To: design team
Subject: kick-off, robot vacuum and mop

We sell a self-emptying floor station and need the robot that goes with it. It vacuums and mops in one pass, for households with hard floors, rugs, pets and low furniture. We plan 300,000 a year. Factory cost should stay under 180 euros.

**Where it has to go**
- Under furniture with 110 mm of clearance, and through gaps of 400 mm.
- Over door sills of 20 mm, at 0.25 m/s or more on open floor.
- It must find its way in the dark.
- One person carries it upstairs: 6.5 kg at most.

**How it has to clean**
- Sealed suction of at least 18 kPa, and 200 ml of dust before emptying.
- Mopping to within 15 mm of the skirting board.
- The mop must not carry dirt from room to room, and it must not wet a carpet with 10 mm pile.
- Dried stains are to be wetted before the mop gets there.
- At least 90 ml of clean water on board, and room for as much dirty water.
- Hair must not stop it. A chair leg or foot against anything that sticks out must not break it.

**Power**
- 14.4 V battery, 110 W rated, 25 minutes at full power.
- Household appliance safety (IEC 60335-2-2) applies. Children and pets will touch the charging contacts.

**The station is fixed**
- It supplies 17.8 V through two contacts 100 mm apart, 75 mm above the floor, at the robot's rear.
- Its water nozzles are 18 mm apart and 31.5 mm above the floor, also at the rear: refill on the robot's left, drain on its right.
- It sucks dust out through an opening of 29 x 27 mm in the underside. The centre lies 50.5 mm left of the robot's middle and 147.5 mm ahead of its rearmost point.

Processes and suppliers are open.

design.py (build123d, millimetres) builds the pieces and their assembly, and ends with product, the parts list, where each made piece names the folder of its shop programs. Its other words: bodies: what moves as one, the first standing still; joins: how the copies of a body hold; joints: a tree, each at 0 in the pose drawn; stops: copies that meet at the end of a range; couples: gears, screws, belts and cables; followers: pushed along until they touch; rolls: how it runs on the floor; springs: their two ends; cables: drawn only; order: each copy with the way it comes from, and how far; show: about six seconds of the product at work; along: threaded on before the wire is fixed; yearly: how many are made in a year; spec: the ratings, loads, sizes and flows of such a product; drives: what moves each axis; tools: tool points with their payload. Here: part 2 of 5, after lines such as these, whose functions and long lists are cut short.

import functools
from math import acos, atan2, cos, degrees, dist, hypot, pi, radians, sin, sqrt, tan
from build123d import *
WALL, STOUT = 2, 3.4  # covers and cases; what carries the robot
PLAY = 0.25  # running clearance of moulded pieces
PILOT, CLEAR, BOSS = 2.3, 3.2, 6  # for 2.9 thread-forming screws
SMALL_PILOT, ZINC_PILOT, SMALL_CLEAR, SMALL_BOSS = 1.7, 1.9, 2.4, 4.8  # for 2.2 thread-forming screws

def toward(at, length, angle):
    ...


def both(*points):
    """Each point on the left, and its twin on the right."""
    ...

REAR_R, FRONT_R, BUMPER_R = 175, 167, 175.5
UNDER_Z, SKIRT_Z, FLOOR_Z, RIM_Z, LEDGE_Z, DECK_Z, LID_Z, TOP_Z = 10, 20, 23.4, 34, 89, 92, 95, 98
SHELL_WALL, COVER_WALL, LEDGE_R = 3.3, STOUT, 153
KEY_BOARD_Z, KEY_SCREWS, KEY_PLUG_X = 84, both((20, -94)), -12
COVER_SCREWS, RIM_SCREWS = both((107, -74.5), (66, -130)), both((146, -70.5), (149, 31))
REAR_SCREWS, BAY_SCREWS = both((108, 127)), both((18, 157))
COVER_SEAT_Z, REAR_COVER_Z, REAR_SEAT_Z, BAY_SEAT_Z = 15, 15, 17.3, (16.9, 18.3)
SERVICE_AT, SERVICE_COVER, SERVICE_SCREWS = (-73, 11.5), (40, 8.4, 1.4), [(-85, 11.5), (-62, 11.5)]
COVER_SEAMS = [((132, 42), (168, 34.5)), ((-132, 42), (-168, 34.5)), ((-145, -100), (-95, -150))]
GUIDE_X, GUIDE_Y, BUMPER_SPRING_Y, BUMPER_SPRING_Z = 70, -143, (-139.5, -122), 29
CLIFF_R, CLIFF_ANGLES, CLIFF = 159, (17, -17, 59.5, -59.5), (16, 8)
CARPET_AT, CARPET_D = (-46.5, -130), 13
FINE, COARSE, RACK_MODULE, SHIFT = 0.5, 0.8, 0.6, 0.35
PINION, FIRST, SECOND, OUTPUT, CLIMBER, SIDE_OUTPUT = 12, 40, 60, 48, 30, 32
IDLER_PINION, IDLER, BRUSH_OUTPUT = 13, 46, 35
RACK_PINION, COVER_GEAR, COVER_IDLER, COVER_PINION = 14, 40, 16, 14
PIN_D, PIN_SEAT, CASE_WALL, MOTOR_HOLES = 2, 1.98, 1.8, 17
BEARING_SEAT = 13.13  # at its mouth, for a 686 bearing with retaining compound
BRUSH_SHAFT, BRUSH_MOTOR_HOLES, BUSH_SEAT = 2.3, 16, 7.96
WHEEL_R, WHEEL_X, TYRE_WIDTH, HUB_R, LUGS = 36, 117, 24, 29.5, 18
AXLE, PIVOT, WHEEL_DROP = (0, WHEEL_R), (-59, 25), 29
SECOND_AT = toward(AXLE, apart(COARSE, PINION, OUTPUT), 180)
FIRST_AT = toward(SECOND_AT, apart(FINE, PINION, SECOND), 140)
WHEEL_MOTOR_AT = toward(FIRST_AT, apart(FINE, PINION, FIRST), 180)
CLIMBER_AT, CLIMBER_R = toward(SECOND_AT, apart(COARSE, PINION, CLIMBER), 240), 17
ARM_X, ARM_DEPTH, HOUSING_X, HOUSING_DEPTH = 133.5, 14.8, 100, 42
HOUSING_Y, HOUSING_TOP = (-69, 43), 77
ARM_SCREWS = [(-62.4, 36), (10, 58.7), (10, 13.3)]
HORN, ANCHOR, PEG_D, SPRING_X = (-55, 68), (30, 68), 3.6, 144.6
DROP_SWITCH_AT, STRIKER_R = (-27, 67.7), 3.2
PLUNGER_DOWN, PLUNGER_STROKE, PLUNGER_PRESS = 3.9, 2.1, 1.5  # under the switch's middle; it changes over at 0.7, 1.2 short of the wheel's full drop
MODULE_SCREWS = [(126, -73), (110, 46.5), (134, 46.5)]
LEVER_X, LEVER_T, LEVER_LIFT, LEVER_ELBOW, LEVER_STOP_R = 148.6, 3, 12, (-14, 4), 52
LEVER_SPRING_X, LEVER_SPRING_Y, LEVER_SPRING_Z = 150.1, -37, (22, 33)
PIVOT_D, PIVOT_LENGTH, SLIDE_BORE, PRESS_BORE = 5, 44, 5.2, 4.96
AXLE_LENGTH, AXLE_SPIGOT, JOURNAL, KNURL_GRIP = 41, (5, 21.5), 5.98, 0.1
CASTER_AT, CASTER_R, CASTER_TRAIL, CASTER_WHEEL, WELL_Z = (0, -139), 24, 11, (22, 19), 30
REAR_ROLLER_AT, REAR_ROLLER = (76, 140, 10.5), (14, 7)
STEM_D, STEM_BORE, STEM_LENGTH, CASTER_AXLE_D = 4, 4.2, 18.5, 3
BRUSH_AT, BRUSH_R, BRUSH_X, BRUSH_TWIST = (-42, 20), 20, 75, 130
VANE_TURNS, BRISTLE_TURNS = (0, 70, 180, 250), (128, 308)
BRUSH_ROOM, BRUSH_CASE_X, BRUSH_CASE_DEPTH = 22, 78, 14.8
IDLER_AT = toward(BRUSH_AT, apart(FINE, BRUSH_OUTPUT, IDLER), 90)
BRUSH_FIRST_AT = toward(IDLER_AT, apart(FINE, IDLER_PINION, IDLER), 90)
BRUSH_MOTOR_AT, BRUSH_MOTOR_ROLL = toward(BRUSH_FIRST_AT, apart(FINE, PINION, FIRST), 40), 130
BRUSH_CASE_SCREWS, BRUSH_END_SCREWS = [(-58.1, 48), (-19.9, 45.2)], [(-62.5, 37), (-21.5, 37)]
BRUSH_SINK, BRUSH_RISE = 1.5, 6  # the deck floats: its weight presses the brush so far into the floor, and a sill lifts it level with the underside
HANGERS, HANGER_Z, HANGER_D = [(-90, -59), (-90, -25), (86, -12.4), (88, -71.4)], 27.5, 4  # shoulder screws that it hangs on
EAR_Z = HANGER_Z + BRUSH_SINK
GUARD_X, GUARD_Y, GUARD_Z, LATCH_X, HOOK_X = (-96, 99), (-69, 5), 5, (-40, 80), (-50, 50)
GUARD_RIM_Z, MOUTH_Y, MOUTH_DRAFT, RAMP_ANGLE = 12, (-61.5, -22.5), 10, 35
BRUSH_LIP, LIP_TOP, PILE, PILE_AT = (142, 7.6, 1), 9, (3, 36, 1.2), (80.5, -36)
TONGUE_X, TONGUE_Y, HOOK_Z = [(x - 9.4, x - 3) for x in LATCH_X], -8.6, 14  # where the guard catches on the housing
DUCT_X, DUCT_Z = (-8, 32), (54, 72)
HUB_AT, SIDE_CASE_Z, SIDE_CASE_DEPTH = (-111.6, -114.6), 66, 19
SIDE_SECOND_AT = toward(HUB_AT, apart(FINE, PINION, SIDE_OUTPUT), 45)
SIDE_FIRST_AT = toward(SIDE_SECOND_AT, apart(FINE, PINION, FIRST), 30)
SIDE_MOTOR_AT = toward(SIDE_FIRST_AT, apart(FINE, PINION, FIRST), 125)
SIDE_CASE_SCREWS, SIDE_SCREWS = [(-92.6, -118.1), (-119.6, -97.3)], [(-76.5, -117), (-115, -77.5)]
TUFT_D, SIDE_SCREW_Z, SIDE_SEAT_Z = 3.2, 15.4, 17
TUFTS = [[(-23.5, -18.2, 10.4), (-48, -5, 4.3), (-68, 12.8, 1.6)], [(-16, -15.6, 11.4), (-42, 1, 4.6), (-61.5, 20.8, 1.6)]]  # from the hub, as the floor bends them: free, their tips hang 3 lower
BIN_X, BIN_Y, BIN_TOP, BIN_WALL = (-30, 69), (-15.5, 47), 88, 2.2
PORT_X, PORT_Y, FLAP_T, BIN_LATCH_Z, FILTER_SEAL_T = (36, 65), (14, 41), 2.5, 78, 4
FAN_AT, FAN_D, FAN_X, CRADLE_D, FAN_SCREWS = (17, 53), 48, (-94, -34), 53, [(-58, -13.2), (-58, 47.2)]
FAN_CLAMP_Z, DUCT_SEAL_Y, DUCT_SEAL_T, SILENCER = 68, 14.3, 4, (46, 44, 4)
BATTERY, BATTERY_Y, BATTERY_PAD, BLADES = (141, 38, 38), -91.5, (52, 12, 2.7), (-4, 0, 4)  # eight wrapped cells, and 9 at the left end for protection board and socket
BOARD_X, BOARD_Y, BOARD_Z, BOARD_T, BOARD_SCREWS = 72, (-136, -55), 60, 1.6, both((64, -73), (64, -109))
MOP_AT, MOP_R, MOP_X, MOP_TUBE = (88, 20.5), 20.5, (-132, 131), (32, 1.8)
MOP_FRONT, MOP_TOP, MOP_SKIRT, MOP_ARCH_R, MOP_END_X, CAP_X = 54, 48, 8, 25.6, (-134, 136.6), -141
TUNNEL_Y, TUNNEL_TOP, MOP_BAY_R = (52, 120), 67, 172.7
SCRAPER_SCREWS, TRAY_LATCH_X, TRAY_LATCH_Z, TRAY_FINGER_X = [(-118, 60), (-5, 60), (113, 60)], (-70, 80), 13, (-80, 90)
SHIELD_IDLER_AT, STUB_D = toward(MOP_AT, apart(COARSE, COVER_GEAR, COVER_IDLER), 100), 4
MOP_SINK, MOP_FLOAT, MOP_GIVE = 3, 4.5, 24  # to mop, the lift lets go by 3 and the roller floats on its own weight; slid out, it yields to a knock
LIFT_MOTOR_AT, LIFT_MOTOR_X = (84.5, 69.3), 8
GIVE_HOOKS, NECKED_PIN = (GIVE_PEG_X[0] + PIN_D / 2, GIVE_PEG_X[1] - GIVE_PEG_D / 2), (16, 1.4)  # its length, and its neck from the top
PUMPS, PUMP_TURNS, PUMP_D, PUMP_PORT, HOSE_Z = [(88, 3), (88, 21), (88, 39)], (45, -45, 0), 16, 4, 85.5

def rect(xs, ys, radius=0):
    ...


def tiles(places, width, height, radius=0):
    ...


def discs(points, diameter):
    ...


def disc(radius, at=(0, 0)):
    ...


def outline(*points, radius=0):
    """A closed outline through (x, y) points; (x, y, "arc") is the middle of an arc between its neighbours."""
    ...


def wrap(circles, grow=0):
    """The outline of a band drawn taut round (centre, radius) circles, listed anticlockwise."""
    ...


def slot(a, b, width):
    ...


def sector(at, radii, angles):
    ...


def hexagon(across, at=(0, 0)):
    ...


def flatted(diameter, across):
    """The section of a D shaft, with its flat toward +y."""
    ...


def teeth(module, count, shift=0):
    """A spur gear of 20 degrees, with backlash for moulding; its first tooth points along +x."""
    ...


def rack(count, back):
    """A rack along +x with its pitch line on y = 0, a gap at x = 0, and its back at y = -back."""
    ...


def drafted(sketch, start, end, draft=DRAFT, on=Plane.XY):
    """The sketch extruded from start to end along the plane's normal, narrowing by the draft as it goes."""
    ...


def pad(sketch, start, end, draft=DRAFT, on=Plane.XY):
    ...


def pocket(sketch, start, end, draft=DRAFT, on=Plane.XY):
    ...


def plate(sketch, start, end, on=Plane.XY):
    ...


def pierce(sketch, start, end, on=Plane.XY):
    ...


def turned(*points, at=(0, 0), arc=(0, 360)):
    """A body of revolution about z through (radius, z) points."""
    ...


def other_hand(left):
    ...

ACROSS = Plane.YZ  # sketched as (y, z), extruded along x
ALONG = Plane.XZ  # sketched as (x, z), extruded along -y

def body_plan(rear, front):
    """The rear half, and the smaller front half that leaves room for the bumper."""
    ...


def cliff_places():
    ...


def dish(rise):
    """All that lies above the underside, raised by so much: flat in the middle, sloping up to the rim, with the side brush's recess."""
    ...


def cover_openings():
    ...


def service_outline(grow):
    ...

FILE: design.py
def make_bottom_cover():
    plan = body_plan(REAR_R - SHELL_WALL - 0.4, FRONT_R) & rect((-190, 190), (-190, TUNNEL_Y[0] - 0.3))
    web = COVER_SEAT_Z - 1.6
    with BuildPart() as cover:
        add(dish(0) - dish(COVER_WALL))
        walls = rect((-190, 190), (TUNNEL_Y[0] - 2.1, 60)) + rect((PORT_X[0] - 1.6, PORT_X[1] + 1.6), (PORT_Y[0] - 1.6, PORT_Y[1] + 1.6), 3)
        frames = tiles(cliff_places(), CLIFF[0] + 3, CLIFF[1] + 3, 1) + disc(CARPET_D / 2 + 1.6, CARPET_AT)
        wells = tiles(both((116.5, 41.8)), 33, 1.6) + tiles(both((100.7, -2.5)), 1.6, 88)
        ribs = tiles([(x, 29.5) for x in (-82, -56, -30, -4, 20, 84)], 1.8, 42) + tiles([(-33, 23), (-33, 37)], 135, 1.8) + tiles(both((72.6, -92.3)), 1.8, 40.6) + tiles([(0, -112)], 147, 1.8)
        above = dish(1)
        add([solid & above for solid in drafted(walls + wells + ribs + discs(RIM_SCREWS, 8.6), UNDER_Z, SKIRT_Z) + drafted(frames, UNDER_Z, SKIRT_Z - 1) + drafted(discs(COVER_SCREWS, 9), UNDER_Z, COVER_SEAT_Z) + drafted(discs(SERVICE_SCREWS, SMALL_BOSS + 0.6), UNDER_Z, SKIRT_Z - 2)])
        add(drafted(plan, UNDER_Z, 30), mode=Mode.INTERSECT)
        add(cover_openings(), mode=Mode.SUBTRACT)
        pocket(tiles(cliff_places(), CLIFF[0] + 3.6, CLIFF[1] + 3.6), SKIRT_Z - 1, 30)
        pierce(tiles([(0, BATTERY_Y)], BATTERY[0] + 0.6, BATTERY[1] - 8), UNDER_Z + COVER_WALL, SKIRT_Z)  # the battery's bed
        pierce(rect((-56, 56), (-108, -74), 3), UNDER_Z, UNDER_Z + 0.3)  # label field
        add([solid - dish(0.3) for ends in COVER_SEAMS for solid in drafted(slot(*ends, 0.6), UNDER_Z, 30, 0)], mode=Mode.SUBTRACT)
        pierce(rect((-27, 5), (5, 20), 1.5), UNDER_Z, UNDER_Z + 0.9)  # finger dip behind the guard
        pierce(service_outline(0.2), UNDER_Z, UNDER_Z + SERVICE_COVER[2])
        pierce(tiles([SERVICE_AT], 12, 5, 1) + discs(SERVICE_SCREWS, SMALL_PILOT), UNDER_Z, SKIRT_Z)
        pocket(discs(COVER_SCREWS, 6.2), UNDER_Z, web)
        pocket(discs(COVER_SCREWS, 9.6), COVER_SEAT_Z, 30)
        pocket(discs(RIM_SCREWS, 6), UNDER_Z, SKIRT_Z - 1.3)
        pierce(discs(COVER_SCREWS + RIM_SCREWS, CLEAR), UNDER_Z, SKIRT_Z)
    return cover.part


def make_rear_cover():
    x, y, z = REAR_ROLLER_AT
    plan = disc(REAR_R - SHELL_WALL - 0.4) & rect((-190, 190), (TUNNEL_Y[1] + 0.3, 190))
    with BuildPart() as cover:
        pad(plan, SKIRT_Z, REAR_COVER_Z, 15)
        pocket(disc(REAR_R - SHELL_WALL - 2.5) & rect((-190, 190), (TUNNEL_Y[1] + 2.4, 190)), SKIRT_Z, REAR_COVER_Z + COVER_WALL, 15)
        add([solid & drafted(plan, SKIRT_Z, REAR_COVER_Z, 15)[0] for solid in drafted(discs(REAR_SCREWS, 9) + discs(BAY_SCREWS, 11), REAR_COVER_Z, SKIRT_Z)])
        pocket(discs(REAR_SCREWS, 6), REAR_COVER_Z, REAR_SEAT_Z)
        pocket(discs(BAY_SCREWS, 6), REAR_COVER_Z, BAY_SEAT_Z[0])
        pocket(discs(BAY_SCREWS, SMALL_BOSS + 0.6), SKIRT_Z, BAY_SEAT_Z[1])
        pierce(discs(REAR_SCREWS, CLEAR) + discs(BAY_SCREWS, SMALL_CLEAR), REAR_COVER_Z, SKIRT_Z)
        pad(slot((x, y - 5), (x, y + 4), 14), REAR_COVER_Z, z - 2.5, 3)  # fairing of the rear roller
        pocket(slot((x, y - 5), (x, y + 4), REAR_ROLLER[1] + 1), z - 2.5, SKIRT_Z)
        pierce(discs([(y, z)], PIN_D - 0.05), x - 9, x + 9, ACROSS)
    return cover.part


def make_rear_roller():
    r, half = REAR_ROLLER[0] / 2, REAR_ROLLER[1] / 2
    bore = (PIN_D + PLAY) / 2
    dished = [(r - 1.8, half - 1), (r - 2, 1), (3, 1), (2.8, half)]
    with BuildPart() as roller:
        add(turned((bore, half), *dished[::-1], (r - 0.6, half - 1), (r, 0, "arc"), (r - 0.6, 1 - half), *((a, -b) for a, b in dished), (bore, -half)))
    return roller.part


def make_caster_fork():
    """A dome with the wheel's slot; drawn about the swivel, trailing toward +y."""
    axle_z, top = CASTER_WHEEL[0] / 2, WELL_Z - 0.3
    half = CASTER_WHEEL[1] / 2 + 0.4
    dome = lambda d: turned((0, 6 + d), (11, 6 + d), (19.5 - d * 0.6, 9.3 + d * 0.8, "arc"), (CASTER_R - 0.3 - d, 18), (CASTER_R - d, top - 4), (0, top - 4))
    with BuildPart() as fork:
        add(dome(0) - dome(1.8))
        add(drafted(rect((-half - 2.6, half + 2.6), (-4.4, 30)), 6, top - 4)[0] & dome(0.5))
        add(drafted(tiles([(0, CASTER_TRAIL)], 44, 6), 6, axle_z + 3, 1)[0] & dome(0.6))  # round the axle
        pad(disc(4), top - 5.5, top, 1)
        plate(rect((-half - 1, half + 1), (-3, 5)), top - 6, top - 4)
        pocket(rect((-half, half), (-1.8, 30)), 6, top - 6)
        pierce(rect((-half + 0.2, half - 0.2), (5, 30)), top - 7, top)
        pierce(disc((STEM_D - KNURL_GRIP) / 2), top - 6, top)
        pierce(disc((CASTER_AXLE_D - KNURL_GRIP) / 2, (CASTER_TRAIL, axle_z)), -30, 30, ACROSS)
    return fork.part


def make_caster_wheel():
    r, half = CASTER_WHEEL[0] / 2, CASTER_WHEEL[1] / 2
    bore = (CASTER_AXLE_D + PLAY) / 2
    dished = [(r - 3.1, half - 0.5), (r - 3.3, 1), (3.6, 1), (3.3, half)]
    with BuildPart() as wheel:
        add(turned((bore + 0.1, half), *dished[::-1], (r - 1.7, half - 0.5), (r, 0, "arc"), (r - 1.7, 0.5 - half), *((a, -b) for a, b in dished), (bore + 0.1, -half), (bore, 0)))
    return wheel.part


# Gears and gear cases. A gear stands on z = 0.


def bore(diameter=PIN_D):
    return disc((diameter + PLAY - 0.1) / 2)


def shaft_pinion(shaft):
    with BuildPart() as pinion:
        plate(teeth(FINE, PINION, SHIFT) - disc(shaft / 2 - 0.03), 0, 4)
    return pinion.part


def make_motor_pinion():
    return shaft_pinion(PIN_D)


def make_brush_pinion():
    return shaft_pinion(BRUSH_SHAFT)


FIRST_HEIGHT = 8.4


def make_first_gear():
    with BuildPart() as gear:
        plate(teeth(FINE, FIRST, -SHIFT), 0, 3.2)
        plate(teeth(FINE, PINION, SHIFT), 3.2, FIRST_HEIGHT)
        pierce(bore(), 0, FIRST_HEIGHT)
    return gear.part


def make_brush_first_gear():
    """The fast stage of the main brush. Nylon bears the motor's heat, and wears little in grease between the acetal pinion and the bronze idler."""
    with BuildPart() as gear:
        plate(teeth(FINE, FIRST, -SHIFT), 0, 3.2)
        plate(teeth(FINE, IDLER_PINION, SHIFT), 3.2, FIRST_HEIGHT)
        pierce(bore(), 0, FIRST_HEIGHT)
    return gear.part


def second_levels():
    """The wheel and the pinion under it, each with the height that it reaches down to. The bronze is oil-filled and runs straight on its pin."""
    return [(teeth(FINE, SECOND, -SHIFT), 6.3), (teeth(COARSE, PINION, SHIFT), 0)]


SECOND_HEIGHT = 10.4


def make_second_gear():
    with BuildPart() as gear:
        for level, foot in second_levels():
            plate(level, foot, SECOND_HEIGHT)
        pierce(bore(), 0, SECOND_HEIGHT)
    return gear.part


OUTPUT_BORE, GEAR_WIDTH, OUTPUT_HUB = 5.94, 5.5, (8.1, -0.9, 5.9)


def make_output_gear():
    """Its hub lies between the inner rings of the two bearings, with 0.1 of play to each."""
    (across, low, high), r = OUTPUT_HUB, OUTPUT_BORE / 2
    with BuildPart() as gear:
        plate(teeth(COARSE, OUTPUT, -SHIFT) - disc(r), 0, GEAR_WIDTH)
        add(turned((r, low), (across / 2, low), (across / 2 - low, 0), (across / 2 + high - GEAR_WIDTH, GEAR_WIDTH), (across / 2, high), (r, high)))
    return gear.part


CLIMBER_JOURNAL = 10


def climber_levels():
    """The teeth, the journal and the hexagon for the climbing wheel, each with the height that it reaches down to."""
    return [(teeth(COARSE, CLIMBER, -SHIFT), 0), (disc(CLIMBER_JOURNAL / 2), -2.7), (hexagon(6), -6.3)]


def make_climber_gear():
    with BuildPart() as gear:
        for level, foot in climber_levels():
            plate(level, foot, GEAR_WIDTH)
        pierce(discs([(0, 0)], PIN_SEAT), -6.3, GEAR_WIDTH)
    return gear.part


IDLER_HEIGHT = 4.5


def idler_levels():
    return [(teeth(FINE, IDLER, -SHIFT), 0.7), (disc(2.6), 0)]


def make_idler_gear():
    """Oil-filled bronze, which runs straight on its pin."""
    with BuildPart() as gear:
        for level, foot in idler_levels():
            plate(level, foot, IDLER_HEIGHT)
        pierce(bore(), 0, IDLER_HEIGHT)
    return gear.part


def make_brush_gear():
    """Its socket takes the brush's hexagon; its spigot runs in a 686 bearing."""
    with BuildPart() as gear:
        plate(teeth(FINE, BRUSH_OUTPUT, SHIFT), 0, 3.6)
        pad(disc(6), 0, -10.4)
        pocket(hexagon(8.3), -10.4, 1.4)
        plate(disc(4), 3.6, 4)
        plate(disc(3.04), 4, 9)
        pocket(disc(1.4), 9, 3.4)
    return gear.part


def make_side_gear():
    with BuildPart() as gear:
        plate(teeth(FINE, SIDE_OUTPUT, -SHIFT) - disc(2 - KNURL_GRIP / 2), 0, 3.8)
    return gear.part


def make_rack_pinion():
    with BuildPart() as pinion:
        plate(teeth(RACK_MODULE, RACK_PINION, 0.2) - flatted(2.95, 2.46), 0, 5.5)
    return pinion.part


def make_shield_pinion():
    with BuildPart() as pinion:
        plate(teeth(COARSE, COVER_PINION), 3.3, 6)
        pad(disc(3.6), 3.3, 0)
        pierce(flatted(2.95, 2.46), 0, 6)
    return pinion.part


def make_shield_idler():
    with BuildPart() as gear:
        plate(teeth(COARSE, COVER_IDLER) - disc((STUB_D + PLAY) / 2), 0, 3.2)
    return gear.part


def motor_holes(at, angle, pitch=MOTOR_HOLES):
    return [toward(at, way * pitch / 2, angle) for way in (1, -1)]


def case_plate(room, screws, pins, motor, angle, pitch=MOTOR_HOLES, pilot=ZINC_PILOT):
    """The flat half of a gear case, from z = 0 to WALL, with the motor and the screw bosses under it."""
    plate(room(CASE_WALL) + discs(screws, SMALL_BOSS + 1), 0, WALL)
    pad(discs(screws, SMALL_BOSS), 0, -3)
    pierce(discs(screws, pilot), -3, WALL)
    pierce(disc(3.3, motor) + discs(motor_holes(motor, angle, pitch), 2.7), 0, WALL)
    for at, seat in pins:
        pad(disc(2.1, at), 1, seat, 1)
        pierce(discs([at], PIN_SEAT), 0, seat)


def case_cup(room, screws, pins, depth):
    """The hollow half of a gear case, from z = WALL to depth."""
    pad(room(CASE_WALL), WALL, depth)
    fillet(faces().sort_by(Axis.Z)[-1].edges(), 1.2)
    plate(discs(screws, SMALL_BOSS + 1), WALL, WALL + 1.8)
    pocket(room(0), WALL, depth - CASE_WALL)
    pierce(discs(screws, SMALL_CLEAR), WALL, WALL + 1.8)
    pierce(discs(pins, PIN_D + 0.1), depth - CASE_WALL, depth)


# Wheel modules. The left pieces are drawn as (y, z), with their height pointing outboard.


ARM_PINS = [(FIRST_AT, 3.8), (SECOND_AT, 2.2)]  # and the height of each one's seat


def arm_room(grow):
    return wrap([(AXLE, 20.4), (WHEEL_MOTOR_AT, 12), (CLIMBER_AT, 13.2)], grow)


def swung(at, angle):
    """A point of the arm, turned about the pivot; the wheel drops with a negative angle."""
    return toward(PIVOT, dist(PIVOT, at), degrees(atan2(at[1] - PIVOT[1], at[0] - PIVOT[0])) + angle)


PLUNGER_AT = (DROP_SWITCH_AT[0] - 3.2 - PLUNGER_STROKE, DROP_SWITCH_AT[1] - PLUNGER_DOWN)  # its tip, free
STRIKER_AT = swung((PLUNGER_AT[0] + PLUNGER_PRESS - STRIKER_R, PLUNGER_AT[1]), WHEEL_DROP)


def lever_point(radius, turn):
    """A point on the sill lever's circle, so many degrees above the line from the pivot to its stop."""
    return toward(PIVOT, radius, -2 + turn)

@functools.cache
def make_left_wheel_arm():
    with BuildPart() as arm:
        plate(slot(PIVOT, WHEEL_MOTOR_AT, 10) + slot(PIVOT, CLIMBER_AT, 10) + outline(PIVOT, CLIMBER_AT, WHEEL_MOTOR_AT) + slot(WHEEL_MOTOR_AT, HORN, 9) + disc(STRIKER_R + 0.3, STRIKER_AT), 0, WALL)
        case_plate(arm_room, ARM_SCREWS, ARM_PINS, WHEEL_MOTOR_AT, 90)
        pad(disc(4.6, PIVOT), WALL, ARM_DEPTH)
        pad(disc(STRIKER_R + 0.03, STRIKER_AT) + discs([HORN], PEG_D + 1.4), WALL, 6.5)  # presses the drop switch when the wheel hangs
        pad(discs([HORN], PEG_D), 6.5, SPRING_X + 3 - ARM_X)
        pad(disc(8.6, AXLE), 0, -5)
        pocket(discs([AXLE], BEARING_SEAT), WALL, -3.5)
        pierce(disc(5, AXLE) + discs([PIVOT], SLIDE_BORE) + discs([CLIMBER_AT], CLIMBER_JOURNAL + PLAY), -5, ARM_DEPTH)
    return arm.part


def make_right_wheel_arm():
    return other_hand(make_left_wheel_arm())


@functools.cache
def make_left_arm_cover():
    with BuildPart() as cover:
        case_cup(arm_room, ARM_SCREWS, [FIRST_AT, SECOND_AT, CLIMBER_AT], ARM_DEPTH)
        plate(tiles([(AXLE[0] + 21.5, AXLE[1])], 1.8, 6), WALL, WALL + 3)  # flat for the gate
        pad(disc(8.2, AXLE), ARM_DEPTH - CASE_WALL, 8.5)
        pocket(discs([AXLE], BEARING_SEAT), 8.5, 13.5)
        pierce(disc(4.6, AXLE), 13.5, ARM_DEPTH)
        pad(disc(1.8, lever_point(LEVER_STOP_R, LEVER_LIFT)), ARM_DEPTH, ARM_DEPTH + 3.4)  # the sill lever's stop
        pad(tiles([(LEVER_SPRING_Y, LEVER_SPRING_Z[1] + 1)], 7, 2), ARM_DEPTH, ARM_DEPTH + 4.4)  # seat of its spring
    return cover.part


def make_right_arm_cover():
    return other_hand(make_left_arm_cover())


def horn_stop():
    """Where the horn comes to rest when the wheel has dropped."""
    return swung(HORN, -WHEEL_DROP)


@functools.cache
def make_left_wheel_housing():
    (front, rear), reach = HOUSING_Y, ARM_X - HOUSING_X
    hood = lambda inset, foot: outline((front + inset, foot), (rear - inset, foot), (rear - inset, HOUSING_TOP - 3 - inset / 2), (rear - 3 - inset / 2, HOUSING_TOP - inset), (front + 3 + inset / 2, HOUSING_TOP - inset), (front + inset, HOUSING_TOP - 3 - inset / 2))
    dropped = swung(WHEEL_MOTOR_AT, -WHEEL_DROP)
    stop_y = horn_stop()[0] + 4.5
    with BuildPart() as housing:
        plate(hood(0, FLOOR_Z), 0, WALL)
        pad(hood(0, FLOOR_Z) - hood(WALL + 0.3, 0), WALL, HOUSING_DEPTH)
        pad(disc(4.7, PIVOT) + rect((front + 1, PIVOT[0]), (PIVOT[1] - 0.6, PIVOT[1] + 1.4)), WALL, reach - 0.3)
        pierce(discs([PIVOT], PRESS_BORE), 0, reach)
        pad(rect((front + 1, WHEEL_MOTOR_AT[0] - 13.45), (WHEEL_MOTOR_AT[1] - 2, WHEEL_MOTOR_AT[1] + 2)) + rect((stop_y - 0.35, stop_y + 2.1), (horn_stop()[1] - 0.3, HOUSING_TOP - 1)), WALL, reach + WALL)  # stops of the arm
        pad(rect((ANCHOR[0] - 2.4, rear - 1), (ANCHOR[1] - 2.3, ANCHOR[1] + 2.3), 1), WALL, reach + 7)
        pad(discs([ANCHOR], PEG_D), reach + 7, SPRING_X + 3 - HOUSING_X)
        holes = [(DROP_SWITCH_AT[0] - 0.5, DROP_SWITCH_AT[1] + way * 3.25) for way in (1, -1)]
        pad(tiles([(y - 0.6, z) for y, z in holes], 4.2, 3), WALL, reach + WALL)
        plate(discs(holes, 1.9), reach + WALL, reach + 7)
        pierce(slot(WHEEL_MOTOR_AT, dropped, 26.4), 0, WALL)
        for x, y in MODULE_SCREWS:
            wall = front + 1 if y < 0 else rear - 1
            ear = rect((wall, y + (3.1 if y > 0 else -3.5)), (x - HOUSING_X - 4, x - HOUSING_X + 4)) - disc(CLEAR / 2, (y, x - HOUSING_X))
            plate(ear, -FLOOR_Z, -FLOOR_Z - WALL, Plane.XZ)
    return housing.part


def make_right_wheel_housing():
    return other_hand(make_left_wheel_housing())


def make_sill_lever():
    tail = [lever_point(LEVER_STOP_R, turn) for turn in (0, LEVER_LIFT)]
    with BuildPart() as lever:
        y, z = LEVER_ELBOW
        blade = outline((PIVOT[0], 19), (-36, 14.5, "arc"), (y - 2, z - 2), (y + 0.5, z - 2.3, "arc"), (y + 2.5, z - 0.5), (tail[0][0] + 4, tail[0][1] - 4), (tail[0][0] - 0.5, tail[0][1] - 2), (y - 0.5, z + 4), (-33, 19, "arc"), (PIVOT[0], 25))
        seat = rect((LEVER_SPRING_Y - 4, LEVER_SPRING_Y + 4), (17.5, LEVER_SPRING_Z[0]))
        eye = sector(PIVOT, (LEVER_STOP_R - 4.4, LEVER_STOP_R + 4.4), (-7, LEVER_LIFT + 3))
        track = sector(PIVOT, (LEVER_STOP_R - 2.1, LEVER_STOP_R + 2.1), (-4.05, LEVER_LIFT - 0.07))
        plate(blade + seat + eye + disc(6, PIVOT) - track - disc((PIVOT_D + PLAY) / 2, PIVOT), -LEVER_T / 2, LEVER_T / 2)
        plate(tiles([(LEVER_SPRING_Y, LEVER_SPRING_Z[0] + 1)], 1.6, 4), -0.8, 0.8)  # spigot in the spring
    return lever.part


def make_wheel_hub():
    half = TYRE_WIDTH / 2 - 0.5
    with BuildPart() as hub:
        pad(disc(HUB_R), -half, half)
        pocket(disc(HUB_R - WALL - 0.3) - disc(5.4), half, -half + WALL)
        pierce(disc(6), half, half - 1.5)
        pad(Sketch() + [rect((5, HUB_R - 1.5), (-0.7, 0.7)).rotate(Axis.Z, angle) for angle in range(0, 360, 40)], -half + WALL, 2)
        pierce(disc((AXLE_SPIGOT[0] - KNURL_GRIP) / 2), -half, half)
    return hub.part


def make_tyre():
    """Two staggered rows of lugs, each lug with two sipes."""
    half, base, pitch = TYRE_WIDTH / 2, WHEEL_R - 3.6, 360 / LUGS
    with BuildPart() as tyre:
        for way in (1, -1):
            points, turns = [], [270 + pitch * (k + (way < 0) / 2) for k in range(LUGS)]
            for turn in turns:
                points += [toward((0, 0), base, turn - 6.2), toward((0, 0), WHEEL_R, turn - 4.4), (*toward((0, 0), WHEEL_R, turn), "arc"), toward((0, 0), WHEEL_R, turn + 4.4), toward((0, 0), base, turn + 6.2)]
            sipes = discs([toward((0, 0), WHEEL_R, turn + side) for turn in turns for side in (-1.7, 1.7)], 0.8)
            plate(outline(*points) - sipes, 0, way * (half - 0.5))
        add(drafted(disc(HUB_R), 0.5 - half, half - 0.5), mode=Mode.SUBTRACT)
    return tyre.part


CLIMBER_LOBES, CLIMBER_T = range(0, 360, 45), 3


def climber_spokes():
    return outline(*(toward((0, 0), radius, turn + side) for turn in CLIMBER_LOBES for radius, side in ((7, -14), (11, -6), (11, 6), (7, 14))))


def make_climber_hub():
    """It takes the torque off the hexagon, and its spokes reach into the soft teeth."""
    with BuildPart() as hub:
        plate(climber_spokes() - hexagon(5.96), 0, CLIMBER_T)
    return hub.part


def make_climbing_wheel():
    points = []
    for turn in CLIMBER_LOBES:
        points += [toward((0, 0), CLIMBER_R, turn - 4), toward((0, 0), CLIMBER_R, turn + 4), (*toward((0, 0), CLIMBER_R - 5.5, turn + 22.5), "arc")]
    with BuildPart() as wheel:
        plate(outline(*points) - climber_spokes(), 0, CLIMBER_T)
    return wheel.part


def make_wheel_axle():
    """Knurled in the hub, and in the gear between its two bearings."""
    (spigot, shoulder), r = AXLE_SPIGOT, JOURNAL / 2
    with BuildPart() as axle:
        add(turned((0, 0), (spigot / 2 - 0.4, 0), (spigot / 2, 0.4), (spigot / 2, shoulder), (r, shoulder), (r, AXLE_LENGTH - 0.4), (r - 0.4, AXLE_LENGTH), (0, AXLE_LENGTH)))
    return axle.part


def headed_pin(diameter, length):
    """Its tip is knurled."""
    r = diameter / 2
    with BuildPart() as pin:
        add(turned((0, 1.4), (r + 1.1, 1.4), (r + 1.4, 1.1), (r + 1.4, 0), (r, 0), (r, 0.4 - length), (r - 0.4, -length), (0, -length)))
    return pin.part


def make_pivot_pin():
    return headed_pin(PIVOT_D, PIVOT_LENGTH)


def make_caster_stem():
    return headed_pin(STEM_D, STEM_LENGTH)


def make_caster_axle():  # knurled at one end
    return dowel(CASTER_AXLE_D, 24)


def make_roller_pin():  # knurled at one end
    return dowel(PIN_D, 14)


def coil(outer, wire, length):
    with BuildPart() as spring:
        plate(disc(outer / 2) - disc(outer / 2 - wire), 0, length)
    return spring.part


WHEEL_SPRING = 6, 0.8, ANCHOR[0] - HORN[0] - PEG_D + 0.08  # outside, wire, fitted length
LEVER_SPRING = 3.2, 0.3, LEVER_SPRING_Z[1] - LEVER_SPRING_Z[0]
KEY_SPRING = 12, 0.6, LID_Z - 0.4 - KEY_BOARD_Z - BOARD_T
BUMPER_SPRING = 6, 0.45, BUMPER_SPRING_Y[1] - BUMPER_SPRING_Y[0]
GIVE_SPRING = 5, 0.6, GIVE_HOOKS[1] - GIVE_HOOKS[0] + 0.04


def make_wheel_spring():
    return coil(*WHEEL_SPRING)


def make_lever_spring():
    return coil(*LEVER_SPRING)


def make_button_spring():
    return coil(*KEY_SPRING)


def make_give_spring():
    return coil(*GIVE_SPRING)


def make_bumper_spring():
    return coil(*BUMPER_SPRING)


# Main brush


BRUSH_PINS = [(BRUSH_FIRST_AT, 3.8), (IDLER_AT, 7.6)]


def brush_room(grow):
    return wrap([(BRUSH_AT, 10.1), (BRUSH_MOTOR_AT, 12.8), (BRUSH_FIRST_AT, 11.3), (IDLER_AT, 12.8)], grow)


def ramp(rise):
    """All that lies under the guard's sloping nose, raised by so much, as (y, z)."""
    edge = (MOUTH_Y[0], GUARD_Z + rise)
    nose, heel = toward(edge, 14, 180 - RAMP_ANGLE), toward(edge, 16, -RAMP_ANGLE)
    return outline(nose, (nose[0], heel[1]), heel)


def make_brush_case():
    y = BRUSH_AT[0]
    with BuildPart() as case:
        plate(rect((y - 24.2, y + 24.2), (GUARD_Z + WALL, 41), 2) - ramp(2.3), 0, WALL)
        case_plate(brush_room, BRUSH_CASE_SCREWS, BRUSH_PINS, BRUSH_MOTOR_AT, BRUSH_MOTOR_ROLL, BRUSH_MOTOR_HOLES)
        pierce(disc(6.3, BRUSH_AT) + discs(BRUSH_END_SCREWS, SMALL_CLEAR) + disc(5.1, BRUSH_MOTOR_AT), 0, WALL)
    return case.part


def make_brush_case_cover():
    with BuildPart() as cover:
        case_cup(brush_room, BRUSH_CASE_SCREWS, [BRUSH_FIRST_AT, IDLER_AT], BRUSH_CASE_DEPTH)
        plate(discs([BRUSH_FIRST_AT, IDLER_AT], 4.6) - discs([BRUSH_FIRST_AT, IDLER_AT], PIN_D + 0.1), BRUSH_CASE_DEPTH - CASE_WALL, 12.45)  # thrust faces
        pad(disc(8.4, BRUSH_AT), BRUSH_CASE_DEPTH, BRUSH_CASE_DEPTH + 3.6)
        pocket(discs([BRUSH_AT], BEARING_SEAT), 11.5, BRUSH_CASE_DEPTH + 2.2)
        pierce(disc(4.6, BRUSH_AT), 11, BRUSH_CASE_DEPTH + 3.6)
    return cover.part


def arch(y, z, radius, foot):
    splay = (z - foot) * tan(radians(1))
    return outline((y - radius - splay, foot), (y + radius + splay, foot), toward((y, z), radius, 1), (y, z + radius, "arc"), toward((y, z), radius, 179))


def brush_chamber(grow):
    """The arch over the brush, the funnel to the bin and the seat of the bearing cap."""
    (y, z), foot, right = BRUSH_AT, GUARD_Z + WALL, -BRUSH_X - 7
    vault = lambda radius, start, end: drafted(arch(y, z, radius + grow, foot), start - grow, end, 0, ACROSS)[0] & drafted(rect((start - grow, 90), (-90, 0)), foot, 60)[0]
    funnel = outline((DUCT_X[0] - 30 - grow, z), (DUCT_X[1] + 30 + grow, z), (DUCT_X[1] + grow, 46), (DUCT_X[1] - 0.4 + grow, DUCT_Z[1] + grow), (DUCT_X[0] + 0.4 - grow, DUCT_Z[1] + grow), (DUCT_X[0] - grow, 46))
    duct = drafted(funnel, 0, 60, 0, ALONG)[0] & drafted(rect((-90, 90), (y + 7 - grow, y + BRUSH_ROOM + grow)), z, 90)[0]
    return [vault(BRUSH_ROOM, right, BRUSH_CASE_X), duct, vault(8.4, -90.6, right + 1 - grow)]


def hook_windows():
    return tiles([(x, HOOK_Z + 1.45) for x in HOOK_X], 8.6, 2.9)


def hook_notches():
    return drafted(tiles([(x, MOUTH_Y[0] - 4) for x in HOOK_X], 8.8, 6), GUARD_Z, GUARD_RIM_Z + 0.05, 1)


def make_brush_housing():
    """The floating deck. Its three ears have room to tilt on their four hangers."""
    (y, z), foot = BRUSH_AT, GUARD_Z + WALL
    rear_ear = outline((69.6, -22), (77.6, -22), (77.6, -16.4), (90, -16.4), (90, -8.5), (69.6, -8.5))
    front_ear = outline((71, -62), (71, -67.8), (75, -69), (77, -73.2), (84, -73.2), (85, -75.2), (92, -75.2), (92, -67.2), (77.6, -67.2), (77.6, -62))
    with BuildPart() as housing:
        add(brush_chamber(WALL))
        plate(rect((-94, -83), (-63, -21), 2) + rear_ear + front_ear, EAR_Z, EAR_Z + WALL)
        plate(Sketch() + [rect(xs, (y + BRUSH_ROOM + 1, TONGUE_Y)) for xs in TONGUE_X], foot, foot + WALL)  # for the guard's latches
        add([solid & drafted(rect((0, BRUSH_CASE_X), (-90, 0)), z, 60, 0)[0] for at, height in BRUSH_END_SCREWS for solid in drafted(tiles([(BRUSH_CASE_X, at)], 14, 5.2), z + 4, height + 2.4, 1)])
        add(brush_chamber(0), mode=Mode.SUBTRACT)
        pierce(ramp(2.2), -100, 100, ACROSS)
        add(hook_notches(), mode=Mode.SUBTRACT)
        pierce(hook_windows(), 60, 70, ALONG)
        pierce(rect((DUCT_X[0] + 2, DUCT_X[1] - 2), (DUCT_Z[0], DUCT_Z[1] - 1.5), 2), 10, 24, ALONG)
        pierce(discs(BRUSH_END_SCREWS, SMALL_PILOT), BRUSH_CASE_X - 6, BRUSH_CASE_X, ACROSS)
        pierce(discs(HANGERS, HANGER_D + 0.5), EAR_Z, EAR_Z + WALL)
    return housing.part


def guard_plan(inset):
    (right, left), (front, rear) = (GUARD_X[0] + inset, GUARD_X[1] - inset), (GUARD_Y[0] + inset, GUARD_Y[1] - inset)
    return outline((right, rear), (right, front + 9 - inset / 2), (right + 9 - inset / 2, front), (left, front), (left, rear), radius=1.5)


def guard_mouth():
    return drafted(rect((-BRUSH_X - 1, BRUSH_X + 1), MOUTH_Y, 4), GUARD_Z, LIP_TOP + 0.1, MOUTH_DRAFT)[0]


def make_brush_guard():
    """It clips to the floating deck, and its nose is a ramp that lifts the deck over a sill."""
    y, top, face = BRUSH_AT[0], GUARD_Z + WALL, TONGUE_Y + 0.2
    catch, wall = top + WALL + 0.1, y - BRUSH_ROOM
    with BuildPart() as guard:
        pad(guard_plan(0), GUARD_RIM_Z, GUARD_Z, 8)
        add(drafted(guard_plan(1.8), GUARD_RIM_Z, top, 4)[0] - drafted(ramp(2.2), -110, 110, 0, ACROSS)[0], mode=Mode.SUBTRACT)
        pad(tiles([(x, wall - 1.4) for x in HOOK_X], 8, 5.6), top, GUARD_RIM_Z, 1)
        for x in HOOK_X:  # front hooks
            hook = outline((wall + 1.3, GUARD_RIM_Z), (wall, GUARD_RIM_Z), (wall, HOOK_Z + 0.1), (wall - 1, HOOK_Z + 0.1), (wall - 1, HOOK_Z + 0.6), (wall + 0.1, HOOK_Z + 2.6), (wall + 1.2, HOOK_Z + 2.6))
            plate(hook, x - 3.8, x + 3.8, ACROSS)
        pierce(ramp(0), -110, 110, ACROSS)
        pad(rect((-BRUSH_LIP[0] / 2, BRUSH_LIP[0] / 2), (MOUTH_Y[1] - 1, MOUTH_Y[1] + 1.4)), top, LIP_TOP, 1)  # backs the lip
        add(guard_mouth(), mode=Mode.SUBTRACT)
        pierce(tiles([(x, -3.6) for x in LATCH_X], 20, 12.8), GUARD_Z, top)
        for x, (start, end) in zip(LATCH_X, TONGUE_X):  # latches: spring arm, barb and finger tab
            pad(rect((start + 0.3, x + 12), (face, face + 1.5)), top - 0.5, catch + 2.5, 1)
            plate(outline((face + 0.5, catch), (face - 1, catch), (face - 1, catch + 0.5), (face + 0.1, catch + 2.4), (face + 0.5, catch + 2.4)), start + 0.5, end - 0.5, ACROSS)
            plate(rect((start + 1, start + 3), (face + 1, -1)), top - 0.5, top + 2.4)
        pad(tiles([(x, -1.5) for x in (-63, 4, 59)], 10, 6, 1), GUARD_Z, GUARD_Z - 1, 10)  # skids
        pierce(tiles([(x, sum(GUARD_Y) / 2 + 4) for x in (-85, 86)], 0.6, 66), GUARD_Z, GUARD_Z + 0.3)  # seams
        pad(tiles([(-82.2, y)], 6, 2), top, BRUSH_AT[1] - 8.25)  # ribs that hold the bearing cap up and in
        pad(tiles([(-86, y)], 1.8, 9), top, BRUSH_AT[1] - 4)
    return guard.part


def make_brush_lip():
    """The rubber blade behind the mouth, which closes it to the floor and catches what the brush throws."""
    with BuildPart() as lip:
        plate(rect((-BRUSH_LIP[0] / 2, BRUSH_LIP[0] / 2), (-BRUSH_LIP[1], 0), 0.5), 0, BRUSH_LIP[2])
    return lip.part


def make_pile_strip():
    with BuildPart() as strip:
        plate(tiles([(0, 0)], *PILE[:2], 1), 0, PILE[2])
    return strip.part


CORE_R = 11.4, 10  # at the brush's right and left end


def core_radius(z):
    return CORE_R[0] + (CORE_R[1] - CORE_R[0]) * (z + BRUSH_X) / (2 * BRUSH_X)


def make_brush_core():
    """Tapered, so that hair creeps off toward the driven end."""
    with BuildPart() as core:
        add(turned((CORE_R[0] - 1.9, -BRUSH_X), (CORE_R[0], -BRUSH_X), (CORE_R[1], BRUSH_X), (0, BRUSH_X), (0, BRUSH_X - WALL), (CORE_R[1] - 1.9, BRUSH_X - WALL)))
        pad(hexagon(8), BRUSH_X, BRUSH_X + 5.6)
        pocket(disc(2.2), BRUSH_X - WALL, BRUSH_X + 3.8)
    return core.part


def twisted(section, turn, half):
    return Solid.extrude_linear_with_rotation(section.face().moved(Pos(0, 0, -half) * Rot(0, 0, turn)), (0, 0, -half), (0, 0, 2 * half), BRUSH_TWIST * half / BRUSH_X)


def core_skin():
    return turned((0, -80), (core_radius(-80), -80), (core_radius(80), 80), (0, 80))


def make_brush_vanes():
    """Four helical rubber vanes between two end rings."""
    with BuildPart() as vanes:
        add([twisted(outline((9, -1.1), (BRUSH_R, -0.5), (BRUSH_R, 0.5), (9, 1.1)), turn, BRUSH_X - 2) for turn in VANE_TURNS])
        for way in (1, -1):
            plate(disc(13.5), way * (BRUSH_X - 2.6), way * BRUSH_X)
        add(core_skin(), mode=Mode.SUBTRACT)
    return vanes.part


def make_bristle_strip():
    with BuildPart() as strip:
        add(twisted(outline((9, -1.2), (BRUSH_R - 0.1, -2), (BRUSH_R - 0.1, 2), (9, 1.2)), 0, BRUSH_X - 4))
        add(core_skin(), mode=Mode.SUBTRACT)
    return strip.part


def make_brush_plug():
    r = CORE_R[0] - 1.9 + 0.03
    with BuildPart() as plug:
        add(turned((1.4, -9), (3.04, -9), (3.04, -3.6), (4, -3.6), (4.1, -1.4), (CORE_R[0], -1.4), (CORE_R[0], 0), (r, 0), (r - 0.075, 8), (r - 1.7, 8), (r - 1.9, 0.6), (1.5, 0.6)))
    return plug.part


def make_bearing_cap():
    with BuildPart() as cap:
        pad(arch(0, 0, 8.25, -8.25), 0, 6.3)
        pierce(disc(6.45), 0, 5)
        pierce(disc(4.6), 5, 6.3)
    return cap.part


# Side brush. The gear case is drawn as (x, -y), with its height pointing down.


def flipped(*points):
    return [(x, -y) for x, y in points]


SIDE_PINS = list(zip(flipped(SIDE_FIRST_AT, SIDE_SECOND_AT), (3, 7.4)))


def side_room(grow):
    hub, second, first, motor = flipped(HUB_AT, SIDE_SECOND_AT, SIDE_FIRST_AT, SIDE_MOTOR_AT)
    return wrap([(hub, 8.6), (motor, 11.6), (first, 11)], grow) + disc(11 + grow, second)


def make_side_case():
    with BuildPart() as case:
        case_plate(side_room, flipped(*SIDE_CASE_SCREWS), SIDE_PINS, *flipped(SIDE_MOTOR_AT), -35, pilot=SMALL_PILOT)
    return case.part


def side_feet():
    return Sketch() + [slot(*flipped(foot, root), 8) for foot, root in zip(SIDE_SCREWS, (SIDE_FIRST_AT, SIDE_MOTOR_AT))]


def make_side_case_cover():
    hub, second, first = flipped(HUB_AT, SIDE_SECOND_AT, SIDE_FIRST_AT)
    feet, floor = flipped(*SIDE_SCREWS), SIDE_CASE_DEPTH - CASE_WALL
    with BuildPart() as cover:
        case_cup(side_room, flipped(*SIDE_CASE_SCREWS), [first, second], SIDE_CASE_DEPTH)
        plate(side_feet(), floor, SIDE_CASE_DEPTH)
        pad((side_feet() & side_room(CASE_WALL + 0.4)) - side_room(0.6), floor, WALL, 1)
        pad(disc(2.6, first), floor, 11.8)
        pad(disc(2.4, second), floor, 16.2)
        pad(disc(6, hub), SIDE_CASE_DEPTH, SIDE_CASE_DEPTH + 5.5)
        pierce(discs(feet, CLEAR) + disc(BUSH_SEAT / 2, hub) + discs([first, second], PIN_D + 0.1), 11, SIDE_CASE_DEPTH + 5.5)
    return cover.part


SPINDLE_Z, SPINDLE_LENGTH, SPINDLE_SPIGOT = 28, 25.6, (3.4, 13)


def make_side_spindle():
    """Knurled in the coupling and in the gear."""
    spigot, shoulder = SPINDLE_SPIGOT
    with BuildPart() as spindle:
        add(turned((0, 0), (spigot / 2 - 0.3, 0), (spigot / 2, 0.3), (spigot / 2, shoulder), (2, shoulder), (2, SPINDLE_LENGTH - 0.3), (1.7, SPINDLE_LENGTH), (0, SPINDLE_LENGTH)))
    return spindle.part


def make_side_coupling():
    """The fluted sleeve on the spindle; its hexagon drives the brush, and a screw holds that on."""
    with BuildPart() as coupling:
        add(turned((0, 41), (11.9, 41), (12, 38), (11.6, 37.6), (11.4, 22.4), (10.8, 21.8), (9.7, 21.8), (9.5, 39), (4.4, 39), (4.25, 32), (0, 32)))
        pocket(Sketch() + [rect((11.1, 13), (-0.35, 0.35)).rotate(Axis.Z, angle) for angle in range(0, 360, 15)], 21.8, 29.5)
        pad(hexagon(7), 32, SIDE_SEAT_Z)
        seat, floor = (SPINDLE_SPIGOT[0] - KNURL_GRIP) / 2, SPINDLE_Z - 0.5
        add(turned((0, floor - 0.4), (0.9, floor - 0.4), (seat, floor), (seat, 41), (0, 41)), mode=Mode.SUBTRACT)
        pocket(disc(SMALL_PILOT / 2 + 0.03), SIDE_SEAT_Z, SPINDLE_Z, 0.5)
    return coupling.part


def tuft_path(points):
    return Edge.make_three_point_arc(*points)


def tube(path, diameter):
    return Solid.sweep(Face(Wire.make_circle(diameter / 2, Plane(path @ 0, z_dir=path % 0))), path)


def tuft(points):
    with BuildPart() as bundle:
        add(tube(tuft_path(points), TUFT_D))
    return bundle.part


def make_long_tuft():
    return tuft(TUFTS[0])


def make_short_tuft():
    return tuft(TUFTS[1])


def make_side_brush():
    """A dome with one curved arm that forks into two sockets for the tufts."""
    with BuildPart() as brush:
        add(turned((0, 11.8), (3, 11.8), (7.6, 14.2, "arc"), (9.5, 18.8), (9.3, 27), (0, 27)))
        sockets = [tuft_path(points) for points in TUFTS]
        arm = Edge.make_spline([(1, -6, 16.2), (-2, -14.6, 15.8), (-10.5, -20.2, 13.6), sockets[0] @ 0.08], [(0, -1, 0), sockets[0] % 0.08])
        fork = Edge.make_spline([arm @ 0.42, sockets[1] @ 0.08], [Vector(-1, 0.1, -0.35), sockets[1] % 0.08])
        add([tube(arm, 5), tube(fork, 4.7)])
        add([tube(path, TUFT_D) for path in sockets], mode=Mode.SUBTRACT)
        pocket(disc(7.4), 27, 26, 2)
        pocket(hexagon(6.9), 26, SIDE_SEAT_Z, 0.6)
        pocket(disc(2.3), 11.8, SIDE_SCREW_Z)
        pierce(disc(SMALL_CLEAR / 2), SIDE_SCREW_Z, SIDE_SEAT_Z)
    return brush.part


# Dust path


def bin_plan(inset):
    return rect((BIN_X[0] + inset, BIN_X[1] - inset), (BIN_Y[0] + inset, BIN_Y[1] - inset), 4.5 - inset)


FILTER_X, FILTER_Y, FILTER_Z = (BIN_X[0] + BIN_WALL + 2.9, BIN_X[0] + BIN_WALL + 15.4), (BIN_Y[0] + 5, BIN_Y[1] - 5), (FLOOR_Z + BIN_WALL, BIN_TOP - 4)


def make_dust_bin():
    with BuildPart() as tub:
        pad(bin_plan(0), BIN_TOP, FLOOR_Z)
        pad(tiles([(x, sum(BIN_Y) / 2) for x in BIN_X], 2.2, 6), BIN_TOP, BIN_LATCH_Z)  # lugs for the lid's latches
        pocket(bin_plan(BIN_WALL), BIN_TOP, FLOOR_Z + BIN_WALL)
        ribs = tiles([(FILTER_X[1] + 0.65, y) for y in (BIN_Y[0] + 4.2, BIN_Y[1] - 4.2)], 2.4, 6.2)
        pad(ribs + tiles([(FILTER_X[1] - 2.2, y) for y in (BIN_Y[0] + 3.1, BIN_Y[1] - 3.1)], 5.4, 3.6), FLOOR_Z + BIN_WALL, BIN_TOP - 12)
        pierce(rect((DUCT_X[0] + 2, DUCT_X[1] - 2), (DUCT_Z[0], DUCT_Z[1] - 1.5), 2), -BIN_Y[0] - 3.4, 30, ALONG)
        pierce(disc(15, FAN_AT), BIN_X[0] - 1, BIN_X[0] + 3.4, ACROSS)
        pierce(rect((PORT_X[0] + 4, PORT_X[1] - 4), (PORT_Y[0] + 7, PORT_Y[1] - 3), 2), FLOOR_Z, FLOOR_Z + BIN_WALL)
    return tub.part


def latch_windows():
    return drafted(tiles([(x + way * 2, sum(BIN_Y) / 2) for x, way in zip(BIN_X, (-1, 1))], 4, 6.8), BIN_TOP + 1.8, BIN_LATCH_Z - 0.15)


def make_bin_lid():
    top, middle = BIN_TOP + 1.8, (sum(BIN_X) / 2 + 6, sum(BIN_Y) / 2)
    with BuildPart() as lid:
        plate(bin_plan(0), BIN_TOP, top)
        pad(bin_plan(BIN_WALL + 0.1) - bin_plan(BIN_WALL + 1.4), BIN_TOP, BIN_TOP - 3.8)
        for x, way in zip(BIN_X, (-1, 1)):  # a sprung loop at each end
            loop = [(-0.5, top), (1.55, top), (1.35, BIN_LATCH_Z - 3), (0.95, BIN_LATCH_Z - 3), (0.25, BIN_LATCH_Z - 1.4), (0.1, BIN_TOP), (-0.5, BIN_TOP)]
            add(drafted(outline(*((x + way * out, z) for out, z in loop)), -middle[1] - 7, -middle[1] + 7, 0, ALONG)[0] & drafted(tiles([(x, middle[1])], 9, 13), top, BIN_LATCH_Z - 4)[0])
        add(latch_windows(), mode=Mode.SUBTRACT)
        grips = [(middle[0], middle[1] + way * 12) for way in (1, -1)]
        pad(tiles(grips, 36, 17, 6), BIN_TOP, top - 9, 4)
        pocket(tiles(grips, 32.6, 13.6, 4.4), top, top - 7.4, 4)
    return lid.part


def make_bin_flap():
    """The fan's suction holds it shut; the station's opens it."""
    with BuildPart() as flap:
        plate(rect((PORT_X[0] + 1, PORT_X[1] - 1), (PORT_Y[0] + 1, PORT_Y[1] - 1), 3), 0, FLAP_T)
    return flap.part


def filter_frame():
    return rect(FILTER_Y, FILTER_Z, 1) - rect((FILTER_Y[0] + 4, FILTER_Y[1] - 4), (FILTER_Z[0] + 4, FILTER_Z[1] - 4))


def make_filter_seal():
    """Squeezed by 28 % between the filter and the bin's wall."""
    with BuildPart() as seal:
        plate(filter_frame(), 0, FILTER_SEAL_T)
    return seal.part


def make_battery_pad():
    with BuildPart() as foam:
        plate(tiles([(0, 0)], *BATTERY_PAD[:2], 1), 0, BATTERY_PAD[2])
    return foam.part


def make_duct_seal():
    """Faced with a slippery film: it slides on the bin as the brush deck floats, and covers the rim of its inlet all the way."""
    with BuildPart() as seal:
        plate(rect((DUCT_X[0] - 1.5, DUCT_X[1] + 1.5), (DUCT_Z[0] - BRUSH_RISE - 2.5, DUCT_Z[1] + 2), 4) - rect((DUCT_X[0] + 2, DUCT_X[1] - 2), (DUCT_Z[0], DUCT_Z[1] - 1.5), 2), 0, DUCT_SEAL_T)
    return seal.part


def make_fan_cradle():
    """A rubber sleeve round the fan, with a lip that seals on the bin; z = 0 is the fan's inlet face."""
    r, outer = FAN_D / 2 - 0.5, CRADLE_D / 2
    with BuildPart() as cradle:
        add(turned((r, -36), (outer, -36), (outer, -15.8), (outer + 1.3, -15.8), (outer + 1.3, -14), (outer, -14), (outer, 1.2), (outer - 1.3, 2.5), (19.5, 2.5), (18.5, 5.2), (16.5, 5.2), (15, 0), (r, 0)))
    return cradle.part


def make_silencer():
    """Lines the wall that faces the fan's open outlet; the air turns on it, over the wheel housings to the vents."""
    with BuildPart() as foam:
        plate(tiles([(0, 0)], *SILENCER[:2], 4), 0, SILENCER[2])
    return foam.part

def make_fan_clamp():
    x, z = FAN_SCREWS[0][0], FAN_CLAMP_Z
    with BuildPart() as clamp:
        band = disc(CRADLE_D / 2 + WALL, FAN_AT) + rect((FAN_SCREWS[0][1] - 3.4, FAN_SCREWS[1][1] + 3.4), (z, z + WALL))
        add(drafted((band - disc(CRADLE_D / 2, FAN_AT)) & rect((-30, 60), (z, 90)), x - 9, x + 9, 0, ACROSS)[0] & drafted(rect((x - 8, x + 8), (-30, 60)), z, 90)[0])
        pierce(discs(FAN_SCREWS, CLEAR), z, z + WALL)
    return clamp.part


def make_pump_holder():
    with BuildPart() as holder:
        plate(rect((77.6, 98.4), (-6.4, 48.4), 6) - discs(PUMPS, PUMP_D - 0.5), FLOOR_Z, 34)  # squeezed between the pumps and their bay
    return holder.part


# Mop


def mop_section(inset, foot=MOP_SKIRT):
    """The housing across its length: square in front, arched at the rear."""
    (y, _), r = MOP_AT, MOP_ARCH_R - inset
    centre, splay = (y, MOP_TOP - MOP_ARCH_R), tan(radians(0.8))
    return outline((MOP_FRONT + inset, foot), (y + r + (centre[1] - foot) * splay, foot), toward(centre, r, 0.8), (*toward(centre, r, 45), "arc"), (y, MOP_TOP - inset), (MOP_FRONT + inset + (MOP_TOP - inset - foot) * splay, MOP_TOP - inset))


def inside_skirt():
    """All that lies outside the room which the shell leaves at the left rear corner."""
    return rect((100, 170), (80, 130)) - disc(MOP_BAY_R - 1.1)


def n20_holes(at, angle=0):
    return [toward(at, way * 4.5, angle) for way in (1, -1)]


def n20_face(at, angle=0):
    return disc(2.1, at) + discs(n20_holes(at, angle), 1.8)


LIFT_RACK_X, LIFT_RACK_TEETH = (LIFT_MOTOR_X + 4.3, LIFT_MOTOR_X + 9.3), 12
RACK_REACH = RACK_MODULE * (RACK_PINION / 2 + 0.2)  # from a pinion's axis to its rack's pitch line
LIFT_RACK_BACK, LIFT_FLANGE, LIFT_TOE_Z, LIFT_HOOK_X = 73.2, (1.5, 1.4), (MOP_TOP + MOP_FLOAT, 56), (20.8, 27)
LIFT_TOE_Y = (LIFT_RACK_BACK + 3, LIFT_MOTOR_AT[0] - RACK_REACH - 0.8)
RINSE_AT, DRAIN_AT, LEADS_AT = (43, 73.5), (32, 61.4), (48, 83)
CATCH_X, THUMB_X, BRACKET = -116, (-130, -119.5), 1.4
BRACKET_T = BRACKET + 0.08  # at its root


def lift_rack_section(grow):
    """The T that runs in the carriage's channel."""
    (right, left), (wide, thick), back = LIFT_RACK_X, LIFT_FLANGE, LIFT_RACK_BACK
    return rect((right - wide - grow, left + wide + grow), (back - grow, back + thick + grow)) + rect((right - grow, left + grow), (back, LIFT_MOTOR_AT[0] - 3))


def make_lift_rack():
    """Its toe lifts the housing by a hook, and leaves it free to rise. Drawn as (y, z), with its height along x."""
    (right, left), (wide, thick), back = LIFT_RACK_X, LIFT_FLANGE, LIFT_RACK_BACK
    line, start, foot = LIFT_MOTOR_AT[0] - RACK_REACH, LIFT_MOTOR_AT[1] + 3 * pi * RACK_MODULE, LIFT_TOE_Z[0]
    with BuildPart() as bar:
        plate(Pos(line, start) * Rot(0, 0, -90) * rack(LIFT_RACK_TEETH, line - back) + rect((back, LIFT_TOE_Y[1]), LIFT_TOE_Z), right, left)
        plate(rect((back, back + thick), (foot, start - 0.5)), right - wide, left + wide)
        pocket(rect((back + 2, line - 2.4), (foot + 2, start - 2.2), 0.6), right, left - 1.8, 1)
        pad(rect(LIFT_TOE_Y, (foot + 0.1, LIFT_TOE_Z[1] + 0.05)), left, LIFT_HOOK_X[1], 0.5)
    return bar.part


def nipple(at, height, radius):
    """A hose nipple on the housing's roof. Its barb is low enough to strip from the mould."""
    z = MOP_TOP
    return turned((0, z), (radius, z), (radius - 0.05, z + height - 3), (radius + 0.15, z + height - 2.6), (radius - 0.2, z + height), (0, z + height), at=at)


def tray_windows():
    return tiles([(x, TRAY_LATCH_Z + 1.5) for x in TRAY_LATCH_X], 8.6, 3.2)


def end_corings():
    """Thin the rib that takes the drive end's screws."""
    return drafted(rect((55.9, 59.2), (17.8, 30.2), 1) + rect((56.2, 59.2), (35.8, 44.6), 1), MOP_END_X[1] - 5, MOP_END_X[1] - 13, 2, ACROSS)
